**Electric six-rotor delivery drone for disaster relief**

**Who needs it, and why**
- Civil-protection teams must get food, water and medicine to households cut off by floods, slides or quakes.
- The crew also needs a live forward view to survey damage.

**Performance**
- Cargo: 15 kg, hung from a sling and released on command.
- Loaded hover: 12 minutes, drawing no more than 5,100 W so that a field generator keeps up.
- Full thrust: at least 1.6 times loaded weight, even on nearly spent batteries.
- A battery fault must still allow a landing.

**Size and handling**
- Mass without cargo, batteries included: 28 kg at most, for a two-person lift.
- Flies from a clear circle 2.7 m across.
- Stows standing on its own gear, within a 1.35 m circle and 750 mm high.
- Batteries are changed and power isolated by hand, without tools.
- A damaged arm is changed in the field with hand tools.

**Must fit**
- Existing 44.4 V, 12-cell lithium chargers.
- Existing cargo slings, ending in a steel ring of 8 mm wire, 40 mm inside.

**Environment**
- Rain, dust and rough ground; loaded touchdowns at up to 2 m/s.
- Its outline must show at dusk.

**Volume and cost**
- 60 a year for five years.
- Build cost: €9,000 at most with one set of batteries. Tooling: €60,000 in all.

**Maker**
- A small unmanned-aircraft firm with machining, sheet-metal, composite, printing and electronics benches. Regional suppliers offer castings, forgings, mouldings, extrusions, rubber, springs, winding and surface treatment.

The designer's answer:

**What the brief means in newtons and amperes**

I allow 24 kg for the machine, so take-off is 39 kg, or 383 N. Each rotor carries 64 N in hover. I size each for 134 N at full thrust: 6 × 134 = 804 N. Hover at 5,100 W and 44.4 V takes 115 A.

**Decisions**

1. **Rotor size: 762 mm (30 inch).**
   - Ideal hover power is 64^1.5 / √(2 × 1.225 × 0.456) = 480 W a rotor, or 2.9 kW in all. That leaves 5.1 kW reachable with real blades and motors.
   - Rotors of 26 inch need 15% more power and miss the limit. Rotors of 34 inch, with the same gaps, sweep 2.70 m and use up the whole pad.
   - With rotor axes 815 mm from the centre, neighbouring discs clear each other by 53 mm and the swept circle is 2.39 m.

2. **Arms fold down, not sideways or up.**
   - Folding sideways stows smaller, but the joint then needs a clamp done up by hand before every flight. Folding up puts the lift on the lock.
   - Folding down lets lift close the joint. The moment is 134 N × 363 mm = 49 N m, taken by butt faces above a pivot 27 mm under the arm's axis.
   - Even with contact only at the axis, the pivot sees 49 / 0.027 = 1.8 kN. That is 32 MPa in its 6 mm shoulder, in double shear.
   - A sprung 8 mm pin locks the joint and carries the arm's weight, not the lift.
   - The folds lie 452 mm out. With arms at 90° and blades folded, the machine fits a 1.19 m circle, and the tip lights hang about 110 mm above the floor.

3. **Aluminium arms.**
   - The tube is 34.925 × 1.5 mm in 6061-T6. At the outer hub clamp, 134 N × 667 mm = 89 N m gives about 80 MPa net of the key hole, against a yield of about 275 MPa.
   - Carbon tubes would save roughly 0.8 kg over six arms. The cost aim decides for aluminium, which is sawn, drilled, keyed and riveted with plain tools.

4. **A hub of two plates.**
   - A cast or moulded ribbed hub needs a tool for only 300 aircraft. Two laser-cut 2.28 mm plates, 45 mm apart, need none.
   - Two milled clamps hold each arm, 68 mm apart, so the 89 N m becomes a 1.3 kN couple.
   - Key and pinch screws go in from above, so an arm slides out with the belly still on.

5. **Direct-drive motors.**
   - Hover needs 2.5 N m at 2,800 rpm; the motor is rated at 2.8 and peaks at 5. A reducer would add mass and wear for nothing.
   - At 100 rpm/V the motor gives 0.095 N m/A, so 5 N m takes 53 A from an 80 A controller.
   - Lift passes through a retainer into two 12 × 24 × 6 mm bearings.
   - The controller is bonded under a finned lid in the rotor's wash.

6. **Moulded folding blades.**
   - Five years take 3,600 blades, which carries two moulds. Glass-filled nylon also survives knocks.
   - Each blade swings 97° each way on an 8 mm stainless sleeve held in two plates. Disc springs give 0.5 N m of friction.

7. **Two packs in parallel, slung under the hub.**
   - One large pack would be one failure. Two 14 Ah packs hold 1,243 Wh, and either can give the 115 A of hover through its 200 A fuse.
   - A short inside one pack can still bring the aircraft down: the other's fuse carries the fault plus 115 A of hover, and blows first. Each pack needs an ideal diode in its feed; its heat, and the rotors' braking current that it blocks, are to be worked out. The model that follows has none of the four changes I ask for, which are these diodes, plug-in arm fuses, shock absorbers in the landing gear and a stronger brake in the folds, and all four hold up its release.
   - On top they would cover the satellite receiver and the arm screws. Below, they sit on a tray between the legs and slide out over a 12 mm rear wall.
   - Each has a keyed, latching plug that is pulled by hand.
   - Together the pack fuses pass 400 A, enough to burn an arm's lead. So each arm has an 80 A fuse of its own, soldered under the power board just outside its socket's pins; the leads' 56 A peak is 70% of that. A blown one stops its rotor, and landing on the other five is to be tested.

8. **A pin release.**
   - A servo holding the load directly would strain all through the flight. Here a fork carries the 150 N through an 8 mm stainless pin.
   - With friction of 0.35 at the ring and 0.2 at the bushes, the pin drags with about 83 N. On an 11 mm crank that is 0.9 N m, against the servo's peak of 3.2.
   - The fork's slot is 11 mm wide for the 8 mm ring.

9. **Springy landing gear.**
   - Legs splayed 20° put the skids 581 mm apart.
   - I take a touchdown on one skid end at twice the loaded weight: 770 N × 251 mm / 474 mm³ = 408 MPa, or about 430 net of the bolt holes. Tube in 6061 would yield, so legs and skids are 7075-T6, which yields at about 500 MPa, in 22.225 × 1.5 mm. Foam sleeves cushion the skids.

10. **Leads that survive folding.**
    - Two power leads and one signal lead run inside each arm. They pass the fold 20 mm above its pivot, so 100° of fold draws out about 35 mm. Three loose turns in the fixed tube supply it.
    - A foam bung keeps most of the water in an arm out of the hub.
    - Each pack's plus and minus leads run side by side, so their fields largely cancel at the compass.

**How it is made**
- Laser-cut aluminium: hub plates, deck, tray, payload plate, hangers and stays. The pack bay is also bent.
- Milled 6061: arm clamps, leg blocks, hinges, pod housings and lids, release fork and propeller plates. Pod clamps are sawn from an extrusion, then milled.
- Turned: motor shafts, sleeves, lock pins and barrels, and light holders. Motor bases and bells are turned, then milled.
- Sawn and drilled tube: arms, legs and skids.
- Sintered PA12: tees, collars, brackets and pack handles. Their shapes are awkward and their numbers small.
- Vacuum-formed ASA: canopy and belly, as the form tools are cheap.
- Injection moulded: only blades, pack cases and pack lids.
- Cut foam: gaskets, bungs, pads and liners.
- Reflowed FR4: power board and light boards.
- Bought: motor windings and magnets, bearings, controllers, cells, servo, radar, camera, radio, plugs and fasteners.

**Order of assembly**
1. Fit posts, power board, camera, arm clamps and leg blocks to the lower plate, then close it with the upper plate.
2. Build each arm on the bench, with motor and controller wired while the pod's lid is off.
3. Slide the arms into their clamps, set key and pinch screws, and plug them in.
4. Fit deck, flight controller, receiver and radio.
5. Add belly, legs, skids, and the tray with its release.
6. Strap in the packs, test without propellers, then fit canopy and propellers.

**Check against the brief**

| Target | Verdict |
|---|---|
| 15 kg cargo and release | To be tested; the ring fits with 3 mm of play |
| 12 minutes | To be tested; 5.1 kW × 0.2 h = 1,020 Wh, 82% of the packs |
| 5,100 W hover | To be tested |
| Thrust 1.6 times weight | To be tested; estimated at 115 N a rotor on spent packs, 1.8 times |
| Landing on one pack | Not met if a pack shorts inside; else to be tested, 115 A against a 200 A fuse |
| 28 kg | To be weighed; estimated at 24 kg |
| 2.7 m circle | Met, 2.39 m |
| Stowed 1.35 m × 750 mm | Met, 1.19 m × 630 mm |
| Packs and isolation by hand | Met: straps, buckles and two plugs |
| Arm change with hand tools | Met, but not if a short has blown the arm's fuse, which is soldered under the power board and has to be replaced at a bench, so the fuses must become plug-in ones, reached from above; front and rear plugs lie partly under the deck, which may have to come off |
| 44.4 V chargers | Met in voltage, 12 cells in series; two charging leads with the pack's plug, their other ends made to suit the team's chargers, must come with each aircraft and are not drawn yet; the chargers must work without balance wires, as the packs balance their own cells, and the team has yet to say whether theirs do; if not, each pack needs a balance socket |
| Forward view; outline at dusk | Fitted: nose camera and six yellow tip lights; range to be tested |
| Rain and dust | To be tested; the belly's vents are open, and the arms' bungs leave a small gap between the power leads |
| Rough ground | To be tested; 0.20 m is clear under the payload plate, and the slope at which the aircraft tips is to be worked out |
| 2 m/s touchdown | Missed on these figures; with the rotors still carrying the weight, 78 J to absorb at 770 N takes 2 × 78 / 770 = 0.20 m of spring travel, all the height under the payload plate, and the legs' bending is not worked out. The gear needs shock absorbers, with a stroke to be worked out |
| 60 a year | Suits these processes |
| Cost and tooling | Not costed; aluminium tube and plate, printed fittings and few moulds serve them, but before release parts and labour are to be priced against €9,000, and moulds, form tools and the extrusion's die against €60,000 |

**Trade-offs I accept, save the first**
- Fold friction is about 3 N m and a level arm weighs 5.7 N m, so it must be held by hand as it is freed. A falling arm can hit or pinch someone, so the fold needs a stronger brake than its rubber washers, one that holds over 5.7 N m even when wet and worn, though arms then lift harder; its friction faces and clamping force are to be worked out.
- Only friction holds the folded blades in transport.
- The open release pin clears the fork's slot by 0.7 mm, so the servo's end position must be set with care.

design.py (build123d, millimetres) builds the pieces and their assembly, and ends with product, the parts list, where each made piece names the folder of its shop programs. Its other words: bodies: what moves as one, the first standing still; joins: how the copies of a body hold; joints: a tree, each at 0 in the pose drawn; stops: copies that meet at the end of a range; loops: pins that close a linkage; springs: their two ends; cables: drawn only; order: each copy with the way it comes from, and how far; show: about six seconds of the product at work; carries: the load of its use; yearly: how many are made in a year; spec: the ratings, loads, sizes and flows of such a product; drives: what moves each axis; tools: tool points with their payload; balances: it walks, flies, swims or balances. Part 1 of 4:

FILE: design.py
"""Heavy-lift delivery hexacopter: six fold-down arms, 30 inch rotors, two packs and a cargo release."""
import math
from collections import defaultdict
from functools import cache

from build123d import *


# ---- Layout; the nose points to -y
ARMS = 6
ARM_Z = 560  # arm plane above the floor
ROTOR_R = 815
FOLD_R = 452
FOLD_ANGLE = 100
ROTOR_PARKED = (96, 90, 90, 85, 90, 90)
TUBE_D, TUBE_WALL = 34.925, 1.5
CLEAR = {2: 2.4, 2.5: 2.9, 3: 3.4, 3.5: 3.9, 4: 4.5, 5: 5.5}  # clearance holes, ISO 273
PITCH = {2: 0.4, 2.5: 0.45, 3: 0.5, 4: 0.7, 5: 0.8, 6: 1}
CORE = {2.5: 2.05, 3: 2.5, 4: 3.3, 5: 4.2, 6: 5}
THREAD_DEPTH = {3: 7, 4: 9, 5: 10}  # blind holes
TAPPER_D, TAPPER_PILOT = 3.5, 2.8  # thread-forming screws in nylon
KEY_HOLE = 4.1  # for a 4 mm rivet or key screw, which clocks a tube

# ---- Hub, heights from the arm plane
PLATE_T = 2.28
HUB_HALF = 22.5  # to the inner face of each plate
HUB_TOP = HUB_HALF + PLATE_T
LOBE_R, LOBE_W = 156, 60
WELL_APOTHEM, LEAD_WELL_D, DRIVER_WAY = 51, 76, 7
LIGHTENING_R, LIGHTENING = 114, (48, 28)
CLAMP_RS = (80, 148)
CLAMP_W, CLAMP_T, CLAMP_BORE, CLAMP_BOLT_Y, CLAMP_SLIT, CLAMP_SLIT_Z = 54, 10, 35.1, 22.3, 2, 9
STUB_START, BUNG_D, BUNG_T, SIGNAL_WAY = 70, 33, 4, (-9, 3)
DECK, DECK_T, DECK_SCREWS = (56, 126), 1.52, (40, 112)
BOARD_APOTHEM, BOARD_T, BOARD_POST, BOARD_SCREW_R = 48, 2, 10, 46
BOARD_Z, DECK_TOP = -HUB_HALF + BOARD_POST, HUB_TOP + BOARD_POST + DECK_T
TERMINAL_X, TERMINAL_Y, TERMINAL_D, CONVERTER_AT, OUTLET_AT, FEED_AT = 20, 5.3, 6, (-4, 17), (14.5, 16.9), (42, 210)
HEADER_H = {"XH": 7, "PH": 6, "VH": 11}  # JST; the outlets for 5 V, 12 V and the servo's feed
SOCKET_R, SOCKET_SIZE, SOCKET_PIN_R, SOCKET_PITCH = 42, (16, 15.6, 8.2), 35, 7.2  # XT60
ARM_FUSE, ARM_FUSE_R = (9, 12, 6), 42.8  # under the board, between the socket's pins and the board's edge
PLUG_OUT, PLUG_GRIP, PLUG_Z = 9, 0.04, BOARD_Z + BOARD_T + SOCKET_SIZE[2] / 2
CONTROLLER, PORTS, PORT_PITCH, RECEIVER, RADIO = (44, 84, 15), 7, 11, (50, 14), (52, 34, 12)
AERIAL, AERIAL_Y = (70, 10, 2), -106
RECEIVER_Y, RADIO_Y, PAD_T, LEAD_WINDOW_Y, LEAD_WINDOW_D = 128, -103, 3, 88, 44
PAD = (32, 32)
CLIP_D, CLIP_W, CLIP_T, CLIP_SCREW, CLIP_END, WASHER_T = 7, 10, 1.2, 11.5, 16.5, 0.8  # nylon P-clip
MAIN_CLIP_X, THIN_CLIP = 49.5, (-115, -58)
LEAD_NOTCH_W, LEAD_NOTCH_R, CLIP_OVERHANG = 24, 4, 1.5  # the main leads' clips reach past the plate's edge and keep the leads off it

# ---- Shell
SHELL_A = 174
SHELL_B = 205
SHELL_T, SEAM = 2, 1
BELLY_FLANK_T, BELLY_SHOULDER = 2.2, 1.2  # the belly's sheet thins most on its flat
CANOPY_POST, BELLY_POST = 40, 20
CANOPY_H, CANOPY_FLAT = HUB_TOP + CANOPY_POST + SHELL_T, 62
BELLY_H, BELLY_FLAT = HUB_TOP + BELLY_POST + SHELL_T, 128
SHELL_DRAFT = 3  # the crown's arc is centred this far past the seam
CANOPY_SCREWS, BELLY_SCREWS = (72, 92), (44, 236)
COLLAR, COLLAR_L, COLLAR_CORNER = 45, 24, 7.7
COLLAR_RS = (161, 183, 183)  # side, front and rear arms
NOTCH_PLAY = 0.3
VENTS, VENT_D, VENT_DIP = ((30, -32), (43, -29), (56, -24), (68, -18)), 7, 30
LENS_Z, LENS_D, LENS_HOLE, CAMERA_TILT = -35, 16, 18, 15
CAMERA, CAMERA_BACK = 19, 23  # micro camera standard
BRACKET_Y, BRACKET_SCREW_X, BRACKET_T = -140, 7, 8
GROMMETS, GROMMET_HOLE = ((-88, -14), (106, 12)), 30
DROP_LEAD, DROP_LEAD_HOLE, DROP_GROOVE = (-139, -62), 12, 2.5  # the grommet's groove takes the belly's thicker, curved edge
RADAR_LEAD = (89, 154)
GASKET_W, GASKET_T, SEAL_T, SEAL_SQUEEZE = 5, 3, 1, 0.2

# ---- Fold, from the arm's axis in the split plane
SLEEVE_D, SLEEVE_FLATS, SEAT_D, WAY_D, WAY_CHAMFER = 41, 39.4, 35.2, 28, 1
FIXED_L, FIXED_SEAT_END, MOVING_L, MOVING_SEAT_END = 58, 14, 56, 18
RIVET_X, RIVET_GRIP = 38, 4
PIVOT_Z, KNUCKLE_R, KEEL_W, KEEL_L, KEEL_FLAT, KEEL_BLEND = -27, 8, 30, 28, 11, 6.5
KEEL_BOTTOM, KEEL_TAIL_Z = PIVOT_Z - KNUCKLE_R, -22
FORK_GAP, LUG_W, ROOF_Z, ROOF_R = 16, 12.6, -18, 2.8
FOLD_STOP = KNUCKLE_R * math.tan(math.radians(FOLD_ANGLE / 2))
PIVOT_D, PIVOT_HOLE, SHOULDER_THREAD, NUT_WASHER_T = 6, 6.1, 9.5, 2
BRAKE_D, BRAKE_T = 15, 2  # squeezed 0.3 between lug and fork, they brake with 3 N m against the arm's 5.7
TONGUE_W, TONGUE_L, TONGUE_Z, TONGUE_TOP, RIB_FLAT, RIB_TAIL_Z = 16, 20, 20.7, 27.5, 8, 21.5
LOCK_X, LOCK_TRAVEL, LOCK_BORE, LOCK_SEAT, LOCK_PLAY, LOCK_TIP_Z, LOCK_L, LOCK_COLLAR, LOCK_STEM = 12, 4, 8, 8.1, 0.05, 17, 7, 6, 5
BARREL_D, BARREL_SEAT, BARREL_PRESS, BARREL_TOP, BARREL_ROOF = 13, 11, 0.05, 33, 1
LOCK_SPRING_D, LOCK_WIRE, LOCK_COILS, LOCK_FREE = 7.5, 0.6, 3, 11.5  # 4 N shut, 9 N lifted
LOCK_SPRING_Z, BARREL_CEILING = LOCK_TIP_Z + LOCK_L, BARREL_TOP - BARREL_ROOF
BAR_D, BAR_L = 3, 26
BAR_Z, LOCK_TOP = BARREL_TOP + BAR_D / 2, BARREL_TOP + 1.5 * BAR_D
STUB_L = FOLD_R - FIXED_SEAT_END - STUB_START

# ---- Ground radar, under a rear arm and clear of the cargo
RADAR, RADAR_ARM, RADAR_R, RADAR_SCREWS, RADAR_Z = (58, 36, 14), 2, 340, 48, -23
RADAR_RING_D, RADAR_RING_L, RADAR_SHELF_T = 41, 24, 4

# ---- Pod, from the arm's axis under the rotor; +x is outward
POD_CLAMP_L, POD_CLAMP_W, POD_CLAMP_TOP, POD_RING_D = 84, 43, 20, 41
PINCH_W, PINCH_SLIT, PINCH_BOTTOM, PINCH_Z, PINCH_XS = 22, 2, -32, -26.5, (-22, -4, 14)
PINCH_END, PINCH_RAMP, PINCH_ROOT, PINCH_CORNER = 22, -30, -21, 4.8
KEY_XS = (-14, 2)
POD_WAY_X, POD_WAY_D, DRAIN_X, DRAIN_D = 20, 20, 24, 3
POD_SCREWS, POD_SCREW_DEPTH = (56, 32), 6.6
POD_R, TAIL_X, TAIL_W, TAIL_CORNER, TAIL_BLEND = 41, -74, 56, 9, 10
POD_BOTTOM, POD_FLOOR, POD_TOP, POD_WALL, POD_CHAMFER, POD_POCKET_R = 15, 22.5, 38, 2.5, 3, 3.5
CHANNEL_W = POD_CLAMP_W + 0.3
LID_TOP, FIN_TOP, FIN_XS, FINS, FIN_T, FIN_PITCH = 41, 49, (-70, -47), 6, 1.8, 6
LID_SCREW_X, LID_SCREW_Y, MOTOR_SCREWS, BOSS_R = -62, 22.5, (28, 56), 4.5
ESC, ESC_END = (70, 35, 12), 2
DOWELS, DOWEL_D, DOWEL_L, DOWEL_HOLE, DOWEL_DEPTH = ((20.5, 24), (-20.5, -24)), 3, 6, 3.1, 4  # they place the motor on the lid
PHASE_D, PHASE_R = 3.5, 2.6  # three 14 AWG silicone leads
BUSH_SQUEEZE = 1  # of their sealing bush, across its spigot and along its collar
OUTER_L = ROTOR_R + POD_CLAMP_L / 2 - FOLD_R - MOVING_SEAT_END

# ---- Motor, heights from the arm's axis
MOTOR_D, SKIRT_Z, BELL_TOP = 86, 51, 85
FOOT_RS, FOOT_TOP, FOOT_GAPS, WEB_Z, BASE_R, BASE_TOP = (26, 35), 43, (16, 42), 46, 42, 50
BASE_VENTS, BASE_VENT_D, BASE_VENT_R = 6, 12, 24
TOWER_D, TOWER_TOP, SHOULDER_D, LIP_D = 30, 76.5, 34, 21
BEARING_BORE, BEARING_D, BEARING_W, BEARING_ZS = 12, 24, 6, (49.5, 69)  # 6901 with C3 clearance
BEARING_PRESS, BEARING_SLIP, SHAFT_SLIP = 0.01, 0.03, 0.01  # the upper outer ring is pressed in and the lower one bonded; the shaft slides out of both
CIRCLIP_GROOVE, CIRCLIP_SLOT, CIRCLIP_T = 25.2, 1.3, 1.2  # DIN 472 24 x 1.2
STATOR_D, STATOR_Z, STATOR_H, SLOTS, POLES, AIR_GAP = 77, 55, 20, 36, 40, 0.5
YOKE_BORE, RIM_Z, SPIGOT_Z, SPIGOT_BORE, CROWN_Z, BELL_BOSS_R = 82, 80.5, 77.5, 77, 81, 17
RACE_D = 15.5  # touches the inner rings only
SPOKES, SPOKE_W, WINDOW_RS, WINDOW_CORNER = 6, 7, (19, 36), 3.5
RIM_VENT_W, RIM_VENT_DEPTH, RIM_VENT_ANGLE = 7, 2.5, 13
SHAFT_HEAD, SHAFT_HEAD_H, SHAFT_PRESS, SHAFT_END, RETAINER_T = 16, 2.5, 0.04, 50, 2.5
GLUE = 0.06  # play of a bonded seat

# ---- Propeller
PROP_R, BLADE_PIVOT, HUB_SCREW_R = 381, 25, 13
CARRIER, BRIDGE, BRIDGE_CHAMFER = (72, 28, 7), (70, 28, 5), 2
DISC_D, DISC_T = 20, 1
ROOT_W, ROOT_T, ROOT_END, ROOT_WALL, ROOT_WEB, ROOT_DRAFT = 22, 10, 17, 2.6, 4, 1
ROOT_HOLE, ROOT_CORE_ARC = 8.2, 236
SPRINGS, SPRING_D, SPRING_BORE, SPRING_T, SPRING_GAP = 2, 16, 8.2, 0.4, 1.2  # DIN 2093 C, 1.8 high when free
CARRIER_TOP = BELL_TOP + CARRIER[2]
BLADE_Z = CARRIER_TOP + DISC_T + ROOT_T / 2
SPRING_Z = BLADE_Z + ROOT_T / 2 + DISC_T
BRIDGE_Z = SPRING_Z + SPRING_GAP
BLADE_SLEEVE_D, BLADE_SLEEVE_BORE, BLADE_SLEEVE_PLAY, BLADE_SLEEVE_SEAT, BLADE_SCREW_L, PIVOT_BOSS_D = 8, 5.2, 0.03, 2, 30, 10
BLADE_SLEEVE_L = BRIDGE_Z - CARRIER_TOP + 2 * BLADE_SLEEVE_SEAT
PIVOT_BOSS_H = BELL_TOP + BLADE_SCREW_L - BRIDGE_Z - BRIDGE[2]
NECK_START, NECK_RIB, NECK_ROOF, NECK_CORNER = 6.5, 4, 4, 2.2
NECK_CORES = ((1, ((24, 6.6), (44, 11), (80, 11))), (-1, ((20, 6.6), (44, 14), (80, 9))))  # toward the leading and the trailing edge: from the pivot, and out
BLADE_FOLD, TRAILING_EDGE, STATIONS = 97, 0.8, 30
BLADE_ROWS = (  # from the pivot: chord, leading edge, twist, thickness, camber in %, height, share of the neck's full section
    (6, 21.4, 10.7, 0, 9.7, 0, 0, 1), (ROOT_END, 21.4, 10.7, 0, 9.7, 0, 0, 1), (26, 23.5, 11.3, 2, 9.3, 0, 0, 1), (40, 33, 14, 12, 7.6, 1.5, 0, 0.5), (62, 50, 20, 18, 5.6, 3.5, 0.5, 0),
    (92, 60, 24, 18, 4.4, 4, 1, 0), (150, 58, 23, 13.5, 4, 4.5, 0.5, 0), (220, 50, 20, 10.5, 3.3, 4.5, -1, 0),
    (290, 39, 14, 8.5, 2.5, 4.5, -3, 0), (335, 28, 7, 7.5, 1.9, 4, -5, 0), (PROP_R - BLADE_PIVOT, 14, -3, 7, 1.4, 3, -6, 0))
NECK_SECTION = (0, 0.5, 0.82, 0.96, 1, 1, 1, 0.94, 0.55)  # thickness from the leading to the trailing edge, where the neck fills the root

# ---- Tip light, from the tube's end
LIGHT_D, LIGHT_RIM, LIGHT_FLOOR, LIGHT_SPIGOT, LIGHT_HOLLOW, LIGHT_WAY = 42, 4, 2, 12, (23, 10), 10
LIGHT_GROOVE_D, LIGHT_SET_X = 27, (POD_CLAMP_L - LIGHT_SPIGOT) / 2  # for a flush set screw
GLOBE_D, GLOBE_H, GLOBE_SKIRT, GLOBE_HOLLOW = 34, 14, 6, (30, 5)
LED_BOARD_D, LED_BOARD_T, LED_SCREW_X = 28, 1.6, 10

# ---- Landing gear
LEG_D, LEG_WALL, LEG_L, SPLAY = 22.225, 1.5, 580, 20
LEG_X, LEG_Y = 93, 64  # where a leg's axis meets the arm plane
LEG_TOP = 17  # along the leg from there
BLOCK_XS, BLOCK_W, BLOCK_BOLT_Y, LEG_SEAT = (-18, 14), 42, 16.5, 22.4
LEG_HOLE = 24
SKID_Z, SKID_L, SLEEVE_L = 17, 630, 215
FOAM_D = 2 * SKID_Z
FITTING_D, FITTING_BORE, FITTING_BOSS = 30, 22.6, 11
TEE_L, TEE_H, TEE_BOLT_Z, TEE_GRIP = 46, 68, 44, 33.5
LEG_RUN = (ARM_Z - SKID_Z) / math.cos(math.radians(SPLAY))  # from the arm plane to the skid's axis

# ---- Tray, heights from the floor
TRAY_Z, TRAY_T = 247, 3.04
TRAY_TOP = TRAY_Z + TRAY_T
EDGE_BREAK = 0.3  # on cut edges that a hand or a strap meets
TRAY, TRAY_CORNER, TRAY_WINDOW, TRAY_WINDOW_Y, TRAY_LEAD, TRAY_LEAD_HOLE = (316, 226), 24, (80, 40), 44, (-128, -12), 10
TRAY_RUN = (ARM_Z - TRAY_TOP) / math.cos(math.radians(SPLAY))
TRAY_LEG_X = LEG_X + TRAY_RUN * math.sin(math.radians(SPLAY))
TRAY_CLAMP_D, TRAY_CLAMP_ENDS, TRAY_CLAMP_BOLT = 28, (3, 31), 17  # along the leg from the tray's top
CHEEKS_W, CHEEK_X, CHEEK_ZS = 18.5, -41.5, (2, 26)  # inward from there, and up
STAY_T, STAY_XS, STAY_H, STAY_EYE_H, STAY_SCREW_XS, STAY_BOLTS = 7.94, (-88, -29), 18, 25.5, (-80, -56), ((-35, 8), (-35, 20))
STAY_TIE, STAY_TIE_D = (-68, 9), 6  # a lashing hole
BAY, BAY_T, BAY_BEND = (227, 166, 38), 1.9, 2
BAY_REAR, REAR_LINER_H = 12, 8  # the packs come out over this wall, with 28 left for the hand
LINER_T, LINER_H, FLOOR_PAD_T = 6, 30, 3
BAY_FLOOR = TRAY_TOP + BAY_T
STRAP_W, STRAP_T, STRAP_SLOT = 20, 1.5, (21, 4)
HANGER_X, HANGER_Y, HANGER_H, HANGER_T, HANGER_FEET, HANGER_FOOT, HANGER_STRUT = 80, 62, 45, 7.94, 22, (8, 11), 5
PAYLOAD_D, PAYLOAD_POST_Y, PAYLOAD_TOP = 240, 105, TRAY_Z - HANGER_H
SLING_WINDOW = (34, 80)
REGULATOR, REGULATOR_X = (48, 30, 12), -58

# ---- Cargo release
FORK_XS, FORK_W, FORK_BOTTOM, FORK_SLOT, FORK_CROWN, FORK_SCREW_XS = (-15.5, 30), 24, 208, 11, 227, (-9, 23)
PIN_Z, PIN_D, PIN_PLAY, PIN_L, PIN_EYE, PIN_FLAT, PIN_FLAT_L = 218, 8, 0.03, 61, 5, 2, 12
BUSH_D, BUSH_L = 10, 10
BUSH_XS = (FORK_XS[0], FORK_SLOT / 2, FORK_XS[1] - BUSH_L)
SERVO_X, SERVO_Y, SERVO_Z, CRANK, CRANK_SHUT, CRANK_SWING = 75, 16, 227, 11, 45, 100
SERVO_CASE, SERVO_MID, SERVO_EARS, SERVO_HOLES, SERVO_UP, SERVO_EAR_T = (40.4, 20, 36.7), 10.1, 54.5, (49.5, 10), 10, 2.5
HORN_TOP, LINK_L, LINK_W, LINK_T, LINK_PIN = SERVO_Y + PIN_FLAT, 22, 9, 5.7, 4
MOUNT, MOUNT_PAD_XS, MOUNT_SCREW_XS, MOUNT_SCREW_Y = (61, 28, 11), (66, 110), (74, 102), 9
CRANK_X = SERVO_X - CRANK * math.sin(math.radians(CRANK_SHUT))
CRANK_Z = SERVO_Z - CRANK * math.cos(math.radians(CRANK_SHUT))
LINK_RISE = math.degrees(math.asin((CRANK_Z - PIN_Z) / LINK_L))
EYE_X = CRANK_X - LINK_L * math.cos(math.radians(LINK_RISE))
CRANK_OPEN = math.radians(CRANK_SWING - CRANK_SHUT)
PIN_TRAVEL = SERVO_X + CRANK * math.sin(CRANK_OPEN) - math.sqrt(LINK_L ** 2 - (SERVO_Z - CRANK * math.cos(CRANK_OPEN) - PIN_Z) ** 2) - EYE_X

# ---- Packs, from the middle of a pack's underside
PACK_X, PACK_Z, PACK_W, PACK_H, CASE_H = 53.5, BAY_FLOOR + FLOOR_PAD_T, 104, 182, 169
PACK_D = 150
PACK_WALL, PACK_CORNER, PACK_DRAFT, GROOVE_W, GROOVE_DEPTH, KEEPER_W = 2.5, 5, 0.6, 21, 2, 31
STRAP_Y = PACK_D / 2 - GROOVE_DEPTH
PACK_LEAN = math.tan(math.radians(PACK_DRAFT))
LONG_PANEL, SHORT_PANEL, PACK_SLOT = (-38.5, 89, 16, 80), (26, 89, 18, 59), (25, 152, 2.5, 14)  # x, z, width, height
PANEL_T, PANEL_PLAY = 0.8, 0.2
CASE_SCREW_X, CASE_SCREW_Z, BUCKLE_Z = 42, 163, 158
LUG, LUG_INSET, LUG_RIB, LUG_BOTTOM, INSERT_D = (10, 4.5), 4, 1.8, 158, 4
PACK_FILLET, RIM_STEP, RIM_STEP_H, RIM_PLAY, HANDLE_BOSS = 1, 1.4, 2, 0.1, (7, 11)
GATE_WELL_DS, GATE_WELL_DEPTH, GATE_DOME_DS = (12, 8), 0.8, (16, 10)  # the sprue's stub lies sunk in the underside, and the floor rises as much inside
CELLS, CELL, TAB_Y, TAB_H, MONITOR, CELL_LINER_Z = 12, (7.15, 135, 140), 42, 6, (56, 40, 6), 115
FUSE, FUSE_BLADE, FUSE_PITCH, FUSE_Y = (12, 16, 8), (41, 0.8), 30, 21  # MIDI
END_TAB_X = (CELLS - 1) * CELL[0] / 2
FUSE_X = END_TAB_X + 2
CELL_Z = PACK_WALL + PAD_T
PACK_SOCKET_AT, PACK_SOCKET, PACK_FLANGE, PACK_SOCKET_UP, PACK_SOCKET_SCREWS = (37, -33), (18, 38, 18), (22, 58, 4), 2, 49
PLUG_NOSE, PLUG_KEY, POLE_PITCH, POLE_D, POLE_L = (14, 34, 4), 4, 15, 8, 8
SHROUD_T, SHROUD_L, SHROUD_PLAY = 1.5, 12, 0.3  # round the plug's contacts, which the other pack keeps live
HANDLE_W, HANDLE_L, HANDLE_H, HANDLE_T, HANDLE_SCREWS, HANDLE_FOOT = 26, 90, 41, 7, (32, 104), 4
MAIN_PLUG, MAIN_LEAD_Z, MAIN_LEAD_D = (22, 42, 34), 15, 7.5

LOW = (Align.CENTER, Align.CENTER, Align.MIN)
HIGH = (Align.CENTER, Align.CENTER, Align.MAX)
UP, DOWN = (0, 0, 1), (0, 0, -1)
ARM_ANGLES = [360 / ARMS * k for k in range(ARMS)]


def polar(r, angle, across=0):
    """The point r out along a direction and across to its left."""
    c, s = math.cos(math.radians(angle)), math.sin(math.radians(angle))
    return r * c - across * s, r * s + across * c


def corners(size):
    return [(i * size[0] / 2, j * size[1] / 2) for i in (1, -1) for j in (1, -1)]


def facing(point, way=UP):
    """A place whose z axis points that way."""
    return Location(Plane(point, z_dir=way))


def bore(d, depth, *places):
    """Flat-bottomed holes down from each place."""
    with Locations(*places):
        Cylinder(d / 2, depth, align=HIGH, mode=Mode.SUBTRACT)


def tapped(d, depth, *places):
    """Blind threads down from each place, with the tap drill's run-out and point."""
    drilled = depth + 2 * PITCH[d]
    bore(d, depth, *places)
    bore(CORE[d], drilled, *places)
    with Locations(*places), Locations((0, 0, -drilled)):
        Cone(0, CORE[d] / 2, 0.18 * CORE[d], align=HIGH, mode=Mode.SUBTRACT)


def turned(*points):
    """A solid of revolution about z from its (radius, z) corners."""
    with BuildPart() as body:
        with BuildSketch(Plane.XZ):
            Polygon(*points, align=None)
        revolve(axis=Axis.Z)
    return body.part


def flat(sketch, thickness):
    with BuildPart() as plate:
        extrude(sketch, amount=thickness, dir=UP)
    return plate.part


def tube(d, wall, length, *holes):
    """A tube along x from 0, with holes (x, d, way, depth) drilled from outside."""
    with BuildPart() as body:
        with BuildSketch(Plane.YZ):
            Circle(d / 2)
            Circle(d / 2 - wall, mode=Mode.SUBTRACT)
        extrude(amount=length)
        for x, size, way, depth in holes:
            bore(size, depth, facing(Vector(x, 0, 0) + Vector(way) * d / 2, way))
    return body.part


# =============================================================== Hub
FIXING_SCREWS, KEY_SCREWS, PINCH_SCREWS = ([(r, y) for r in CLAMP_RS] for y in (-CLAMP_BOLT_Y, 0, CLAMP_BOLT_Y))
LEGS = [(side, side * LEG_X, y) for side in (1, -1) for y in (-LEG_Y, LEG_Y)]
BLOCK_BOLTS = [(x, y + dy) for _, x, y in LEGS for dy in (-BLOCK_BOLT_Y, BLOCK_BOLT_Y)]
BOARD_SCREWS = [polar(BOARD_SCREW_R, a + 30) for a in ARM_ANGLES[::2]]
BRACKET_SCREWS = [(-BRACKET_SCREW_X, BRACKET_Y), (BRACKET_SCREW_X, BRACKET_Y)]
MAIN_CLIPS = corners((2 * MAIN_CLIP_X, 2 * TERMINAL_Y))


def on_all_arms(spots):
    return [polar(r, a, y) for a in ARM_ANGLES for r, y in spots]


def hub_outline():
    with BuildSketch() as plan:
        Polygon(*[polar(LOBE_R, a, y) for a in ARM_ANGLES for y in (-LOBE_W / 2, LOBE_W / 2)], align=None)
        fillet(plan.vertices(), 8)
        with Locations(*on_all_arms(FIXING_SCREWS + PINCH_SCREWS), *BLOCK_BOLTS):
            Circle(CLEAR[4] / 2, mode=Mode.SUBTRACT)
        with PolarLocations(LIGHTENING_R, ARMS):
            SlotOverall(*LIGHTENING, mode=Mode.SUBTRACT)
    return plan.sketch


def make_lower_plate():
    with BuildSketch() as well:
        Circle(LEAD_WELL_D / 2)
        Rectangle(2 * (MAIN_CLIP_X - CLIP_W / 2 + CLIP_OVERHANG), LEAD_NOTCH_W)
        fillet(well.vertices(), LEAD_NOTCH_R)
    with BuildSketch() as plan:
        add(hub_outline())
        add(well.sketch, mode=Mode.SUBTRACT)
        with Locations((0, LEAD_WINDOW_Y), (0, -LEAD_WINDOW_Y)):
            Circle(LEAD_WINDOW_D / 2, mode=Mode.SUBTRACT)
        with Locations(*BOARD_SCREWS, *corners(BELLY_SCREWS)):
            Circle(CLEAR[3] / 2, mode=Mode.SUBTRACT)
        with Locations(*BRACKET_SCREWS):
            Circle(CLEAR[TAPPER_D] / 2, mode=Mode.SUBTRACT)
        with Locations(*[(x, y + math.copysign(CLIP_SCREW, y)) for x, y in MAIN_CLIPS]):
            Circle(CLEAR[4] / 2, mode=Mode.SUBTRACT)
        drift = (HUB_HALF + PLATE_T / 2) * math.tan(math.radians(SPLAY))
        with Locations(*[(x + side * drift, y) for side, x, y in LEGS]):
            SlotOverall(LEG_HOLE + 3, LEG_HOLE, mode=Mode.SUBTRACT)
    return flat(plan.sketch, PLATE_T)


def make_upper_plate():
    with BuildSketch() as well:
        RegularPolygon(WELL_APOTHEM, ARMS, major_radius=False, rotation=30)
        fillet(well.vertices(), 6)
    with BuildSketch() as plan:
        add(hub_outline())
        add(well.sketch, mode=Mode.SUBTRACT)
        with Locations(*corners(CANOPY_SCREWS), *corners(DECK_SCREWS)):
            Circle(CLEAR[3] / 2, mode=Mode.SUBTRACT)
        with Locations(*BRACKET_SCREWS):
            Circle(DRIVER_WAY / 2, mode=Mode.SUBTRACT)
        with Locations((THIN_CLIP[0], THIN_CLIP[1] + CLIP_SCREW), *on_all_arms(KEY_SCREWS)):
            Circle(CLEAR[4] / 2, mode=Mode.SUBTRACT)
    return flat(plan.sketch, PLATE_T)


def make_deck():
    with BuildSketch() as plan:
        RectangleRounded(*DECK, 6)
        with Locations(*corners(DECK_SCREWS)):
            Circle(CLEAR[3] / 2, mode=Mode.SUBTRACT)
    return flat(plan.sketch, DECK_T)


def clamp_profile():
    with BuildSketch() as profile:
        RectangleRounded(CLAMP_W, 2 * HUB_HALF, 1)
    return profile.sketch


CLAMP_JAW_Z, CLAMP_JAW_THREAD = CLAMP_SLIT_Z - CLAMP_SLIT / 2, 10
CLAMP_FIXINGS = [(-CLAMP_BOLT_Y, 1), (-CLAMP_BOLT_Y, -1), (CLAMP_BOLT_Y, -1)]  # y, and top or underside


def make_arm_clamp():
    """The tube lies along x. Key and pinch screw go in from above, so an arm is changed with only the canopy off."""
    with BuildPart() as clamp:
        extrude(Plane.YZ * clamp_profile(), amount=CLAMP_T / 2, both=True)
        with Locations(facing((CLAMP_T / 2, 0, 0), (1, 0, 0))):
            CounterSinkHole(CLAMP_BORE / 2, CLAMP_BORE / 2 + 0.5, counter_sink_angle=90)
        with Locations((0, CLAMP_W / 2, CLAMP_SLIT_Z)):
            Box(CLAMP_T, CLAMP_W, CLAMP_SLIT, mode=Mode.SUBTRACT)
        bore(4, HUB_HALF, (0, 0, HUB_HALF))  # M4
        bore(CLEAR[4], HUB_HALF - CLAMP_SLIT_Z, (0, CLAMP_BOLT_Y, HUB_HALF))
        tapped(4, CLAMP_JAW_THREAD, (0, CLAMP_BOLT_Y, CLAMP_JAW_Z))
        tapped(4, THREAD_DEPTH[4], *[facing((0, y, side * HUB_HALF), (0, 0, side)) for y, side in CLAMP_FIXINGS])
    return clamp.part


def make_tube_bung():
    """It keeps water that gets into an arm out of the hub."""
    with BuildSketch() as plan:
        Circle(BUNG_D / 2)
        with Locations((0, PLUG_Z)):
            SlotCenterToCenter(SOCKET_PITCH, 5, mode=Mode.SUBTRACT)
        with Locations(SIGNAL_WAY):
            Circle(3 / 2, mode=Mode.SUBTRACT)
    return flat(plan.sketch, BUNG_T)


def block_profile():
    """The leg block from the front, the leg along its y axis."""
    half, slope = HUB_HALF / math.cos(math.radians(SPLAY)), math.tan(math.radians(SPLAY))
    a, b = BLOCK_XS
    with BuildSketch() as profile:
        Polygon((a, -half - a * slope), (b, -half - b * slope), (b, half - b * slope), (a, half - a * slope), align=None)
    return profile.sketch


def make_leg_block():
    with BuildPart() as block:
        extrude(Plane.XZ * block_profile(), amount=BLOCK_W / 2, both=True)
        bore(LEG_SEAT, 2 * HUB_TOP, (0, 0, LEG_TOP))
        tapped(4, THREAD_DEPTH[4], *[Rot(0, SPLAY, 0) * facing((0, y, z), (0, 0, z)) for y, z in corners((2 * BLOCK_BOLT_Y, 2 * HUB_HALF))])
        bore(CLEAR[4], BLOCK_XS[1], facing((BLOCK_XS[1], 0, 0), (1, 0, 0)))
        bore(4, -BLOCK_XS[0], facing((0, 0, 0), (1, 0, 0)))  # M4
    return block.part


def make_power_board():
    with BuildSketch() as plan:
        RegularPolygon(BOARD_APOTHEM, ARMS, major_radius=False, rotation=30)
        with Locations(*BOARD_SCREWS):
            Circle(3.2 / 2, mode=Mode.SUBTRACT)
        with Locations(*corners((2 * TERMINAL_X, 2 * TERMINAL_Y))):
            Circle(TERMINAL_D / 2, mode=Mode.SUBTRACT)
        with Locations(*[polar(SOCKET_PIN_R, a, side * SOCKET_PITCH / 2) for a in ARM_ANGLES for side in (1, -1)]):
            Circle(2.7 / 2, mode=Mode.SUBTRACT)  # XT60PW
    return flat(plan.sketch, BOARD_T)


def make_pad():
    with BuildSketch() as plan:
        RectangleRounded(*PAD, 3)
    return flat(plan.sketch, PAD_T)


# =============================================================== Shell
def shell_radius(z, height, crown):
    """Half the shell's width at a distance z from the seam."""
    return crown + (SHELL_A - crown) * math.sqrt(1 - ((z + SHELL_DRAFT) / (height + SHELL_DRAFT)) ** 2)


def belly_front(x, z):
    """The point of the belly's nose at x and z."""
    return Vector(x, -SHELL_B / SHELL_A * math.sqrt(shell_radius(-z, BELLY_H, BELLY_FLAT) ** 2 - x * x), z)


def dome(height, crown, side, hollow=False, skirt=0):
    """The solid inside the outer or the hollow face of the canopy (side 1) or the belly (-1), running on past the seam by skirt."""
    inset, flank = hollow * SHELL_T, hollow * (SHELL_T if side > 0 else BELLY_FLANK_T)
    crown -= BELLY_SHOULDER * (hollow and side < 0)
    with BuildPart() as solid:
        with BuildSketch(Plane.XZ):
            with Locations((crown, -side * SHELL_DRAFT)):
                Ellipse(SHELL_A - crown - flank, height + SHELL_DRAFT - inset)
            Rectangle(2 * crown, 2 * (height - inset))
            with Locations((0, side * (SEAM - skirt))):
                Rectangle(SHELL_A + 1, 2 * height, align=(Align.MIN, Align.MIN if side > 0 else Align.MAX), mode=Mode.INTERSECT)
        revolve(axis=Axis.Z)
    stretch = (SHELL_B - flank) / (SHELL_A - flank)
    return solid.part.transform_geometry(Matrix([[1, 0, 0, 0], [0, stretch, 0, 0], [0, 0, 1, 0], [0, 0, 0, 1]])).rotate(Axis.Z, 180)


def half_shell(height, crown, side, screws):
    with BuildPart() as shell:
        add(dome(height, crown, side))
        add(dome(height, crown, side, True, 1), mode=Mode.SUBTRACT)
        for angle in ARM_ANGLES:
            with BuildSketch(Plane((*polar(LOBE_R - 6, angle), 0), x_dir=(*polar(1, angle + 90), 0), z_dir=(*polar(1, angle), 0))):
                RectangleRounded(COLLAR + 2 * NOTCH_PLAY, COLLAR + 2 * NOTCH_PLAY, COLLAR_CORNER + NOTCH_PLAY)
            extrude(amount=SHELL_B - LOBE_R + 10, mode=Mode.SUBTRACT)
        with Locations(*[(x, y, side * height) for x, y in corners(screws)]):
            Hole(CLEAR[3] / 2, 2 * SHELL_T)
    return shell.part


def make_canopy():
    return half_shell(CANOPY_H, CANOPY_FLAT, 1, CANOPY_SCREWS)


LENS_WAY = Vector(0, *polar(1, 180 + CAMERA_TILT))
LENS_AT = belly_front(0, LENS_Z)


def belly_under(x, y):
    """The point of the belly's rounded edge under x and y."""
    out = (math.hypot(x, y * SHELL_A / SHELL_B) - BELLY_FLAT) / (SHELL_A - BELLY_FLAT)
    return Vector(x, y, SHELL_DRAFT - (BELLY_H + SHELL_DRAFT) * math.sqrt(1 - out * out))


def belly_port(x, y):
    """That point, and the way out there."""
    at = belly_under(x, y)
    return at, (belly_under(x, y + 0.1) - at).cross(belly_under(x + 0.1, y) - at).normalized()


DROP_PORT, RADAR_PORT = belly_port(*DROP_LEAD), belly_port(*RADAR_LEAD)


def belly_holes():
    """(point on the outer face, way out, diameter, reach to each side of that face)"""
    down, holes = Vector(DOWN), [(LENS_AT, LENS_WAY, LENS_HOLE, 22)]
    for side in (1, -1):
        for x, z in VENTS:
            holes.append((belly_front(side * x, z), Vector(side * x / SHELL_A, *polar(1, 180 + VENT_DIP)).normalized(), VENT_D, 5))
    for side, x, y in LEGS:
        way = Vector(side * math.sin(math.radians(SPLAY)), 0, -math.cos(math.radians(SPLAY)))
        holes.append((Vector(x, y, 0) + way * (BELLY_H / -way.Z), way, LEG_HOLE, 9))
    holes += [(Vector(x, y, -BELLY_H), down, GROMMET_HOLE, 4) for x, y in GROMMETS]
    return holes + [(*port, DROP_LEAD_HOLE, 4) for port in (DROP_PORT, RADAR_PORT)]


def make_belly():
    with BuildPart() as belly:
        add(half_shell(BELLY_H, BELLY_FLAT, -1, BELLY_SCREWS))
        for point, way, d, reach in belly_holes():
            with Locations(facing(point, way)):
                Hole(d / 2, reach)
    return belly.part


def gasket(angle):
    """The strip on the seam between two collars."""
    with BuildSketch() as ring:
        Ellipse(SHELL_A - 0.3, SHELL_B - 0.3)
        Ellipse(SHELL_A - GASKET_W, SHELL_B - GASKET_W, mode=Mode.SUBTRACT)
        with PolarLocations(SHELL_A, ARMS):
            Rectangle(SHELL_A, COLLAR + 2 * NOTCH_PLAY, mode=Mode.SUBTRACT)
    return flat(ring.faces().sort_by_distance((*polar(SHELL_A, angle), 0))[0], GASKET_T)


def make_end_gasket():
    return gasket(90)


def make_flank_gasket():
    return gasket(30)


def make_collar():
    with BuildPart() as collar:
        with BuildSketch():
            RectangleRounded(COLLAR, COLLAR, COLLAR_CORNER)
        extrude(amount=COLLAR_L)
        fillet(collar.edges().group_by(Axis.Z)[-1], 2)
        with Locations((0, 0, COLLAR_L)):
            CounterSinkHole(TUBE_D / 2 + 0.2, TUBE_D / 2 + 0.8, counter_sink_angle=90)
    return collar.part


CAMERA_AT = LENS_AT - LENS_WAY * CAMERA_BACK


def make_camera_bracket():
    """From the underside of the lower plate, between its screws."""
    eye = (CAMERA_AT.Y - BRACKET_Y, CAMERA_AT.Z + HUB_TOP)
    with BuildPart() as bracket:
        with BuildSketch(Plane.YZ):
            Polygon((6, 0), (eye[0], 0), (eye[0], 2 * eye[1]), (6, -BRACKET_T), align=None)
            with Locations(eye):
                Circle(-eye[1])
        extrude(amount=CAMERA / 2 + 3, both=True)
        with Locations((0, -7, 0)):
            Box(CAMERA, 40, 30, align=(Align.CENTER, Align.MAX, Align.CENTER), mode=Mode.SUBTRACT)
        with Locations(facing((0, *eye), (1, 0, 0))):
            Hole(CLEAR[2] / 2)
        bore(TAPPER_PILOT, 12, (-BRACKET_SCREW_X, 0, 0), (BRACKET_SCREW_X, 0, 0))
    return bracket.part


# =============================================================== Arm and fold
def make_stub_tube():
    return tube(TUBE_D, TUBE_WALL, STUB_L, *STUB_HOLES)


def make_outer_tube():
    return tube(TUBE_D, TUBE_WALL, OUTER_L, *OUTER_HOLES)


POD_ON_TUBE = OUTER_L - POD_CLAMP_L / 2
STUB_HOLES = [*[(r - STUB_START, KEY_HOLE, UP, 4) for r in CLAMP_RS], (FOLD_R - RIVET_X - STUB_START, KEY_HOLE, (0, 1, 0), TUBE_D)]
OUTER_HOLES = [(RIVET_X - MOVING_SEAT_END, KEY_HOLE, (0, 1, 0), TUBE_D), (POD_ON_TUBE + POD_WAY_X, POD_WAY_D, UP, 8), (POD_ON_TUBE + DRAIN_X, DRAIN_D, DOWN, 4),
               *[(POD_ON_TUBE + x, KEY_HOLE, (0, 1, 0), TUBE_D) for x in KEY_XS], (POD_ON_TUBE + LIGHT_SET_X, KEY_HOLE, (0, 1, 0), 4)]


def sleeve_section():
    with BuildSketch() as section:
        Circle(SLEEVE_D / 2)
        Rectangle(SLEEVE_FLATS, 2 * SLEEVE_D, mode=Mode.INTERSECT)
    return section.sketch


def keel_section(rib):
    with BuildSketch() as section:
        add(sleeve_section())
        Rectangle(KEEL_W, -KEEL_BOTTOM, align=(Align.CENTER, Align.MAX))
        if rib:
            Rectangle(TONGUE_W, TONGUE_TOP, align=(Align.CENTER, Align.MIN))
        on_sleeve = section.vertices().filter_by(lambda v: abs(math.hypot(v.X, v.Y) - SLEEVE_D / 2) < 0.01 and abs(v.X) <= KEEL_W / 2 + 0.01)
        fillet(on_sleeve, KEEL_BLEND)
    return section.sketch


def hinge_half(side, length, seat_end):
    """What both halves share; side is the way that the half reaches from the split plane."""
    way = (side, 0, 0)
    with BuildPart() as half:
        extrude(Plane.YZ * sleeve_section(), amount=length, dir=way)
        extrude(Plane.YZ * keel_section(side < 0), amount=KEEL_L, dir=way)
        with BuildSketch(Plane.XZ):
            Polygon((side * KEEL_FLAT, KEEL_BOTTOM), (side * KEEL_L, KEEL_BOTTOM), (side * KEEL_L, KEEL_TAIL_Z), align=None)
        extrude(amount=SLEEVE_D / 2, both=True, mode=Mode.SUBTRACT)
        with Locations(facing((0, 0, PIVOT_Z), (0, 1, 0))):
            Cylinder(KNUCKLE_R, KEEL_W)
            Hole(PIVOT_HOLE / 2)
        mouth = facing((side * length, 0, 0), way)
        with Locations(facing((0, 0, 0), (-side, 0, 0))):  # the leads bend over this edge
            CounterSinkHole(WAY_D / 2, WAY_D / 2 + WAY_CHAMFER, length, 90)
        with Locations(mouth):
            CounterSinkHole(SEAT_D / 2, SEAT_D / 2 + 0.5, length - seat_end, 90)
        with Locations(facing((side * RIVET_X, 0, 0), (0, 1, 0))):
            Hole(KEY_HOLE / 2)
    return half.part


def knuckle_gaps(ys):
    """Where the other half's knuckle turns, seen along the arm."""
    with BuildSketch() as gaps:
        with Locations(*[(y, ROOF_Z) for y in ys]):
            RectangleRounded(FORK_GAP, 30, ROOF_R, align=(Align.CENTER, Align.MAX))
    return gaps.sketch


FORK_GAP_YS, LUG_GAP_YS = (0,), (-(LUG_W + FORK_GAP) / 2, (LUG_W + FORK_GAP) / 2)


def make_fixed_hinge():
    with BuildPart() as hinge:
        add(hinge_half(-1, FIXED_L, FIXED_SEAT_END))
        extrude(Plane.YZ * knuckle_gaps(FORK_GAP_YS), amount=FOLD_STOP, both=True, mode=Mode.SUBTRACT)
        with Locations((0, 0, TONGUE_Z)):
            Box(TONGUE_L, TONGUE_W, TONGUE_TOP - TONGUE_Z, align=(Align.MIN, Align.CENTER, Align.MIN))
        with BuildSketch(Plane.XZ):
            Polygon((-KEEL_L, RIB_TAIL_Z), (-RIB_FLAT, TONGUE_TOP), (-KEEL_L, TONGUE_TOP), align=None)
        extrude(amount=SLEEVE_D / 2, both=True, mode=Mode.SUBTRACT)
        bore(BARREL_SEAT, TONGUE_TOP - TONGUE_Z, (LOCK_X, 0, TONGUE_TOP))
    return hinge.part


def make_moving_hinge():
    with BuildPart() as hinge:
        add(hinge_half(1, MOVING_L, MOVING_SEAT_END))
        extrude(Plane.YZ * knuckle_gaps(LUG_GAP_YS), amount=FOLD_STOP, both=True, mode=Mode.SUBTRACT)
        bore(LOCK_SEAT, SLEEVE_D / 2, (LOCK_X, 0, SLEEVE_D / 2))
    return hinge.part


LOCK_STOP_Z = BARREL_CEILING - LOCK_TRAVEL
LOCK_PIN_RS = ((LOCK_BORE - LOCK_PLAY) / 2, LOCK_COLLAR / 2, LOCK_STEM / 2 - LOCK_PLAY)


def make_lock_pin():
    """A captive plunger. Its spring holds it in the moving half, where it takes the arm's weight in shear; its T-bar lifts it until the collar stops."""
    r, collar, stem = LOCK_PIN_RS
    with BuildPart() as pin:
        add(turned((0, LOCK_TIP_Z), (r - 0.6, LOCK_TIP_Z), (r, LOCK_TIP_Z + 0.6), (r, LOCK_SPRING_Z), (collar, LOCK_SPRING_Z), (collar, LOCK_STOP_Z), (stem, LOCK_STOP_Z),
                   (stem, LOCK_TOP - 0.5), (stem - 0.5, LOCK_TOP), (0, LOCK_TOP)))
        with Locations(facing((0, 0, BAR_Z), (1, 0, 0))):
            Hole(BAR_D / 2 - 0.01)
    return pin.part


def make_lock_barrel():
    seat, r = (BARREL_SEAT + BARREL_PRESS) / 2, BARREL_D / 2
    return turned((LOCK_BORE / 2, TONGUE_Z), (seat - 0.4, TONGUE_Z), (seat, TONGUE_Z + 0.4), (seat, TONGUE_TOP), (r, TONGUE_TOP), (r, BARREL_TOP - 0.5), (r - 0.5, BARREL_TOP),
                  (LOCK_STEM / 2, BARREL_TOP), (LOCK_STEM / 2, BARREL_CEILING), (LOCK_BORE / 2, BARREL_CEILING))


def make_lock_spring():
    return make_ring(LOCK_SPRING_D - 2 * LOCK_WIRE, LOCK_SPRING_D, BARREL_CEILING - LOCK_SPRING_Z)


def make_radar_mount():
    """The tube lies along x"""
    with BuildPart() as mount:
        with BuildSketch(Plane.XY.offset(RADAR_Z)):
            RectangleRounded(RADAR_RING_L, RADAR[0], 3)
            with Locations((0, -RADAR_SCREWS / 2), (0, RADAR_SCREWS / 2)):
                Circle(CLEAR[3] / 2, mode=Mode.SUBTRACT)
        extrude(amount=RADAR_SHELF_T)
        with BuildSketch(Plane.YZ):
            Circle(RADAR_RING_D / 2)
            Rectangle(RADAR_RING_D * 0.6, -RADAR_Z, align=(Align.CENTER, Align.MAX))
        extrude(amount=RADAR_RING_L / 2, both=True)
        with Locations(facing((-RADAR_RING_L / 2, 0, 0), (-1, 0, 0))):
            CounterSinkHole(TUBE_D / 2 + 0.2, TUBE_D / 2 + 0.8, counter_sink_angle=90)
    return mount.part


# =============================================================== Pod
def pod_clamp_section():
    with BuildSketch() as section:
        Circle(POD_RING_D / 2)
        Polygon((POD_CLAMP_W / 2, POD_CLAMP_TOP), (-POD_CLAMP_W / 2, POD_CLAMP_TOP), (-POD_CLAMP_W / 2, -6), (-PINCH_W / 2, -17),
                (-PINCH_W / 2, PINCH_BOTTOM), (PINCH_W / 2, PINCH_BOTTOM), (PINCH_W / 2, -17), (POD_CLAMP_W / 2, -6), align=None)
        with Locations((0, POD_CLAMP_TOP)):
            Rectangle(POD_CLAMP_W, 2, align=(Align.CENTER, Align.MIN), mode=Mode.SUBTRACT)
        fillet(section.vertices().filter_by(lambda v: abs(v.Y - POD_CLAMP_TOP) < 0.01 or abs(v.Y - PINCH_BOTTOM) < 0.01), 1)
        Circle(TUBE_D / 2, mode=Mode.SUBTRACT)
        Rectangle(PINCH_SLIT, -PINCH_BOTTOM, align=(Align.CENTER, Align.MAX), mode=Mode.SUBTRACT)
    return section.sketch


def pinch_cuts():
    """What is cut from the ends of the pinch lugs, seen from the side."""
    end = POD_CLAMP_L / 2
    with BuildSketch() as cuts:
        Polygon((-end, PINCH_ROOT), (-end, PINCH_BOTTOM), (PINCH_RAMP, PINCH_BOTTOM), align=None)
        with Locations((PINCH_END, PINCH_ROOT)):
            RectangleRounded(end, 20, PINCH_CORNER, align=(Align.MIN, Align.MAX))
    return cuts.sketch


def make_pod_clamp():
    with BuildPart() as clamp:
        extrude(Plane.YZ * pod_clamp_section(), amount=POD_CLAMP_L / 2, both=True)
        extrude(Plane.XZ * pinch_cuts(), amount=PINCH_W, both=True, mode=Mode.SUBTRACT)
        bore(POD_WAY_D, 10, (POD_WAY_X, 0, POD_CLAMP_TOP))
        tapped(4, POD_SCREW_DEPTH, *[(x, y, POD_CLAMP_TOP) for x, y in corners(POD_SCREWS)])
        bore(CLEAR[4], PINCH_W / 2, *[facing((x, -PINCH_W / 2, PINCH_Z), (0, -1, 0)) for x in PINCH_XS])
        bore(4, PINCH_W / 2, *[facing((x, PINCH_W / 2, PINCH_Z), (0, 1, 0)) for x in PINCH_XS])  # M4
        bore(4, POD_CLAMP_W, *[facing((x, POD_CLAMP_W / 2, 0), (0, 1, 0)) for x in KEY_XS])  # M4
        bore(4, POD_CLAMP_W / 2, facing((LIGHT_SET_X, POD_CLAMP_W / 2, 0), (0, 1, 0)))  # M4
    return clamp.part


LID_SCREWS = [(LID_SCREW_X, -LID_SCREW_Y), (LID_SCREW_X, LID_SCREW_Y)]
PHASE_WAY = polar(BASE_VENT_R, 30)
PHASE_SPOTS = [polar(PHASE_R, 120 * k) for k in range(3)]


def pod_outline(inset=0):
    with BuildSketch() as plan:
        Circle(POD_R - inset)
        Rectangle(-TAIL_X - inset, TAIL_W - 2 * inset, align=(Align.MAX, Align.CENTER))
        fillet(plan.vertices().group_by(Axis.X)[0], TAIL_CORNER - inset)
        fillet(plan.vertices().filter_by(lambda v: -POD_R < v.X < 0), TAIL_BLEND + inset)
    return plan.sketch


def pod_pocket():
    """The controller's room, between the screw bosses."""
    bosses = corners(MOTOR_SCREWS) + LID_SCREWS
    with BuildSketch() as plan:
        add(pod_outline(POD_WALL))
        for x, y in bosses:
            with Locations((x, y + math.copysign(10, y))):
                SlotCenterToCenter(20, 2 * BOSS_R, rotation=90, mode=Mode.SUBTRACT)
        for x, y in LID_SCREWS:
            with Locations((x, y + math.copysign(10 - BOSS_R, y))):
                Rectangle(20, 20, align=(Align.MAX, Align.CENTER), mode=Mode.SUBTRACT)
        offset(amount=-POD_POCKET_R)
        offset(amount=POD_POCKET_R)
    return plan.sketch


def make_pod_housing():
    with BuildPart() as housing:
        extrude(Plane.XY.offset(POD_BOTTOM) * pod_outline(), amount=POD_TOP - POD_BOTTOM)
        chamfer(housing.edges().group_by(Axis.Z)[0], POD_CHAMFER)
        extrude(Plane.XY.offset(POD_FLOOR) * pod_pocket(), amount=POD_TOP, mode=Mode.SUBTRACT)
        with Locations((0, 0, POD_CLAMP_TOP)):
            Box(-2 * TAIL_X, CHANNEL_W, 10, align=HIGH, mode=Mode.SUBTRACT)
        bore(POD_WAY_D, 5, (POD_WAY_X, 0, POD_FLOOR))
        bore(CLEAR[4], POD_TOP, *[(x, y, POD_TOP) for x, y in corners(POD_SCREWS) + corners(MOTOR_SCREWS)])
        tapped(3, THREAD_DEPTH[3], *[(x, y, POD_TOP) for x, y in LID_SCREWS])
    return housing.part


def fin_plan():
    with BuildSketch() as fins:
        with Locations((sum(FIN_XS) / 2, 0)), GridLocations(0, FIN_PITCH, 1, FINS):
            Rectangle(FIN_XS[1] - FIN_XS[0], FIN_T)
    return fins.sketch

def make_pod_lid():
    """The controller's heat sink."""
    with BuildPart() as lid:
        extrude(Plane.XY.offset(POD_TOP) * pod_outline(), amount=LID_TOP - POD_TOP)
        extrude(Plane.XY.offset(LID_TOP) * fin_plan(), amount=FIN_TOP - LID_TOP)
        bore(CLEAR[4], 5, *[(x, y, LID_TOP) for x, y in corners(MOTOR_SCREWS)])
        bore(CLEAR[3], 5, *[(x, y, LID_TOP) for x, y in LID_SCREWS])
        bore(BASE_VENT_D, 5, (*PHASE_WAY, LID_TOP))
        bore(DOWEL_D - 0.02, 5, *[(x, y, LID_TOP) for x, y in DOWELS])
    return lid.part


# =============================================================== Motor
BASE_VENT_SPOTS = [polar(BASE_VENT_R, 30 + 360 / BASE_VENTS * k) for k in range(BASE_VENTS)]
LIP_Z, GROOVE_Z = BEARING_ZS[1] + BEARING_W, BEARING_ZS[0] - CIRCLIP_SLOT
SPACER_Z = BEARING_ZS[0] + BEARING_W
SPACER_L = BEARING_ZS[1] - SPACER_Z
HUB_SCREWS = [polar(HUB_SCREW_R, 45 + 90 * k) for k in range(4)]


def make_motor_base():
    seat, slip, tower = (BEARING_D - BEARING_PRESS) / 2, (BEARING_D + BEARING_SLIP) / 2, TOWER_D / 2
    with BuildPart() as base:
        add(turned((FOOT_RS[0], LID_TOP), (FOOT_RS[1], LID_TOP), (FOOT_RS[1], FOOT_TOP), (BASE_R, BASE_TOP - 2), (BASE_R, BASE_TOP), (SHOULDER_D / 2, BASE_TOP),
                   (SHOULDER_D / 2, STATOR_Z), (tower, STATOR_Z), (tower, TOWER_TOP - 0.5), (tower - 0.5, TOWER_TOP), (LIP_D / 2, TOWER_TOP), (LIP_D / 2, LIP_Z), (seat, LIP_Z),
                   (seat, BEARING_ZS[1]), (slip, BEARING_ZS[1] - 1), (slip, BEARING_ZS[0]), (CIRCLIP_GROOVE / 2, BEARING_ZS[0]), (CIRCLIP_GROOVE / 2, GROOVE_Z), (slip, GROOVE_Z),
                   (slip, WEB_Z + 0.4), (slip + 0.4, WEB_Z), (FOOT_RS[0], WEB_Z)))
        with Locations((0, 0, WEB_Z)):  # air enters between four feet
            Box(FOOT_GAPS[0], MOTOR_D, 10, align=HIGH, mode=Mode.SUBTRACT)
            Box(MOTOR_D, FOOT_GAPS[1], 10, align=HIGH, mode=Mode.SUBTRACT)
        bore(BASE_VENT_D, 10, *[(x, y, BASE_TOP) for x, y in BASE_VENT_SPOTS])
        bore(4, 10, *[(x, y, BASE_TOP) for x, y in corners(MOTOR_SCREWS)])  # M4
        bore(DOWEL_HOLE, DOWEL_DEPTH, *[facing((x, y, LID_TOP), DOWN) for x, y in DOWELS])
    return base.part


def make_bearing_spacer():
    outer = BEARING_D / 2 - 0.05
    return turned((LIP_D / 2, 0), (outer, 0), (outer, SPACER_L), (LIP_D / 2, SPACER_L))


SHAFT_SPACER_BORE = BEARING_BORE + 0.1


def make_shaft_spacer():
    """As long as the outer spacer: the retainer's screw clamps through it, and not through the balls."""
    return turned((SHAFT_SPACER_BORE / 2, 0), (RACE_D / 2, 0), (RACE_D / 2, SPACER_L), (SHAFT_SPACER_BORE / 2, SPACER_L))


def make_rotor_ring():
    """The steel yoke behind the magnets."""
    return turned((YOKE_BORE / 2, SKIRT_Z), (MOTOR_D / 2, SKIRT_Z), (MOTOR_D / 2, RIM_Z), (YOKE_BORE / 2 + 0.3, RIM_Z), (YOKE_BORE / 2, RIM_Z - 0.3))


def bell_windows():
    with BuildSketch() as windows:
        Circle(WINDOW_RS[1])
        Circle(WINDOW_RS[0], mode=Mode.SUBTRACT)
        with PolarLocations(WINDOW_RS[1] / 2 + 5, SPOKES, 30):
            Rectangle(WINDOW_RS[1], SPOKE_W, mode=Mode.SUBTRACT)
        fillet(windows.vertices(), WINDOW_CORNER)
    return windows.sketch


RIM_VENT_ANGLES = [360 / SPOKES * k + side * RIM_VENT_ANGLE for k in range(SPOKES) for side in (-1, 1)]


def make_bell():
    rim, spigot, bore_r = MOTOR_D / 2, (YOKE_BORE - GLUE) / 2, BEARING_BORE / 2
    with BuildPart() as bell:
        add(turned((bore_r, LIP_Z), (RACE_D / 2, LIP_Z), (RACE_D / 2, SPIGOT_Z), (BELL_BOSS_R, SPIGOT_Z), (BELL_BOSS_R, CROWN_Z), (SPIGOT_BORE / 2, CROWN_Z), (SPIGOT_BORE / 2, SPIGOT_Z),
                   (spigot, SPIGOT_Z), (spigot, RIM_Z), (rim, RIM_Z), (rim, BELL_TOP - 0.5), (rim - 0.5, BELL_TOP), (bore_r, BELL_TOP)))
        extrude(Plane.XY.offset(BELL_TOP) * bell_windows(), amount=CROWN_Z - BELL_TOP, mode=Mode.SUBTRACT)
        with Locations(*[Location((*polar(rim - 4, a), BELL_TOP), (0, 0, a)) for a in RIM_VENT_ANGLES]):
            Box(12, RIM_VENT_W, RIM_VENT_DEPTH, align=HIGH, mode=Mode.SUBTRACT)
        bore(4, 10, *[(x, y, BELL_TOP) for x, y in HUB_SCREWS])  # M4
    return bell.part


def make_shaft():
    """Its head holds the bell down against lift, and centres the propeller."""
    r, press, head, top = (BEARING_BORE - SHAFT_SLIP) / 2, (BEARING_BORE + SHAFT_PRESS) / 2, (SHAFT_HEAD - 0.05) / 2, BELL_TOP + SHAFT_HEAD_H
    with BuildPart() as shaft:
        add(turned((0, SHAFT_END), (r - 0.4, SHAFT_END), (r, SHAFT_END + 0.4), (r, LIP_Z), (press, LIP_Z + 0.5), (press, BELL_TOP), (head, BELL_TOP), (head, top - 0.4), (head - 0.4, top), (0, top)))
        tapped(5, THREAD_DEPTH[5], facing((0, 0, SHAFT_END), DOWN))
    return shaft.part


def make_retainer():
    """It turns with the shaft and the inner ring, and so carries lift but no torque."""
    return turned((CLEAR[5] / 2, 0), (RACE_D / 2, 0), (RACE_D / 2, RETAINER_T), (CLEAR[5] / 2, RETAINER_T))


# =============================================================== Propeller
BLADE_PIVOTS = [(BLADE_PIVOT, 0), (-BLADE_PIVOT, 0)]


def hub_plan(size):
    with BuildSketch() as plan:
        SlotOverall(*size[:2])
    return plan.sketch


def pivot_bosses():
    with BuildSketch() as plan:
        with Locations(*BLADE_PIVOTS):
            Circle(PIVOT_BOSS_D / 2)
    return plan.sketch


def make_blade_carrier():
    """The blades' sleeves stand in it, and their screws end in two bosses that hang in the bell's windows."""
    with BuildPart() as carrier:
        extrude(hub_plan(CARRIER), amount=CARRIER[2])
        extrude(pivot_bosses(), amount=PIVOT_BOSS_H, dir=DOWN)
        with Locations((0, 0, CARRIER[2])):
            Hole(SHAFT_HEAD / 2)
        bore(CLEAR[4], CARRIER[2], *[(x, y, CARRIER[2]) for x, y in HUB_SCREWS])
        bore(BLADE_SLEEVE_D, BLADE_SLEEVE_SEAT, *[(x, y, CARRIER[2]) for x, y in BLADE_PIVOTS])
        bore(5, CARRIER[2] + PIVOT_BOSS_H, *[(x, y, CARRIER[2]) for x, y in BLADE_PIVOTS])  # M5
    return carrier.part


def make_blade_bridge():
    """Screwed down hard on the two sleeves, it ties one blade's pull to the other's."""
    with BuildPart() as bridge:
        extrude(hub_plan(BRIDGE), amount=BRIDGE[2])
        chamfer(bridge.edges().group_by(Axis.Z)[-1], BRIDGE_CHAMFER)
        with Locations(*BLADE_PIVOTS):
            Hole(CLEAR[5] / 2)
        bore(BLADE_SLEEVE_D, BLADE_SLEEVE_SEAT, *[facing((x, y, 0), DOWN) for x, y in BLADE_PIVOTS])
        with Locations(*HUB_SCREWS):  # the key reaches the hub screws, so the propeller comes off whole
            Hole(CLEAR[4] / 2)
    return bridge.part
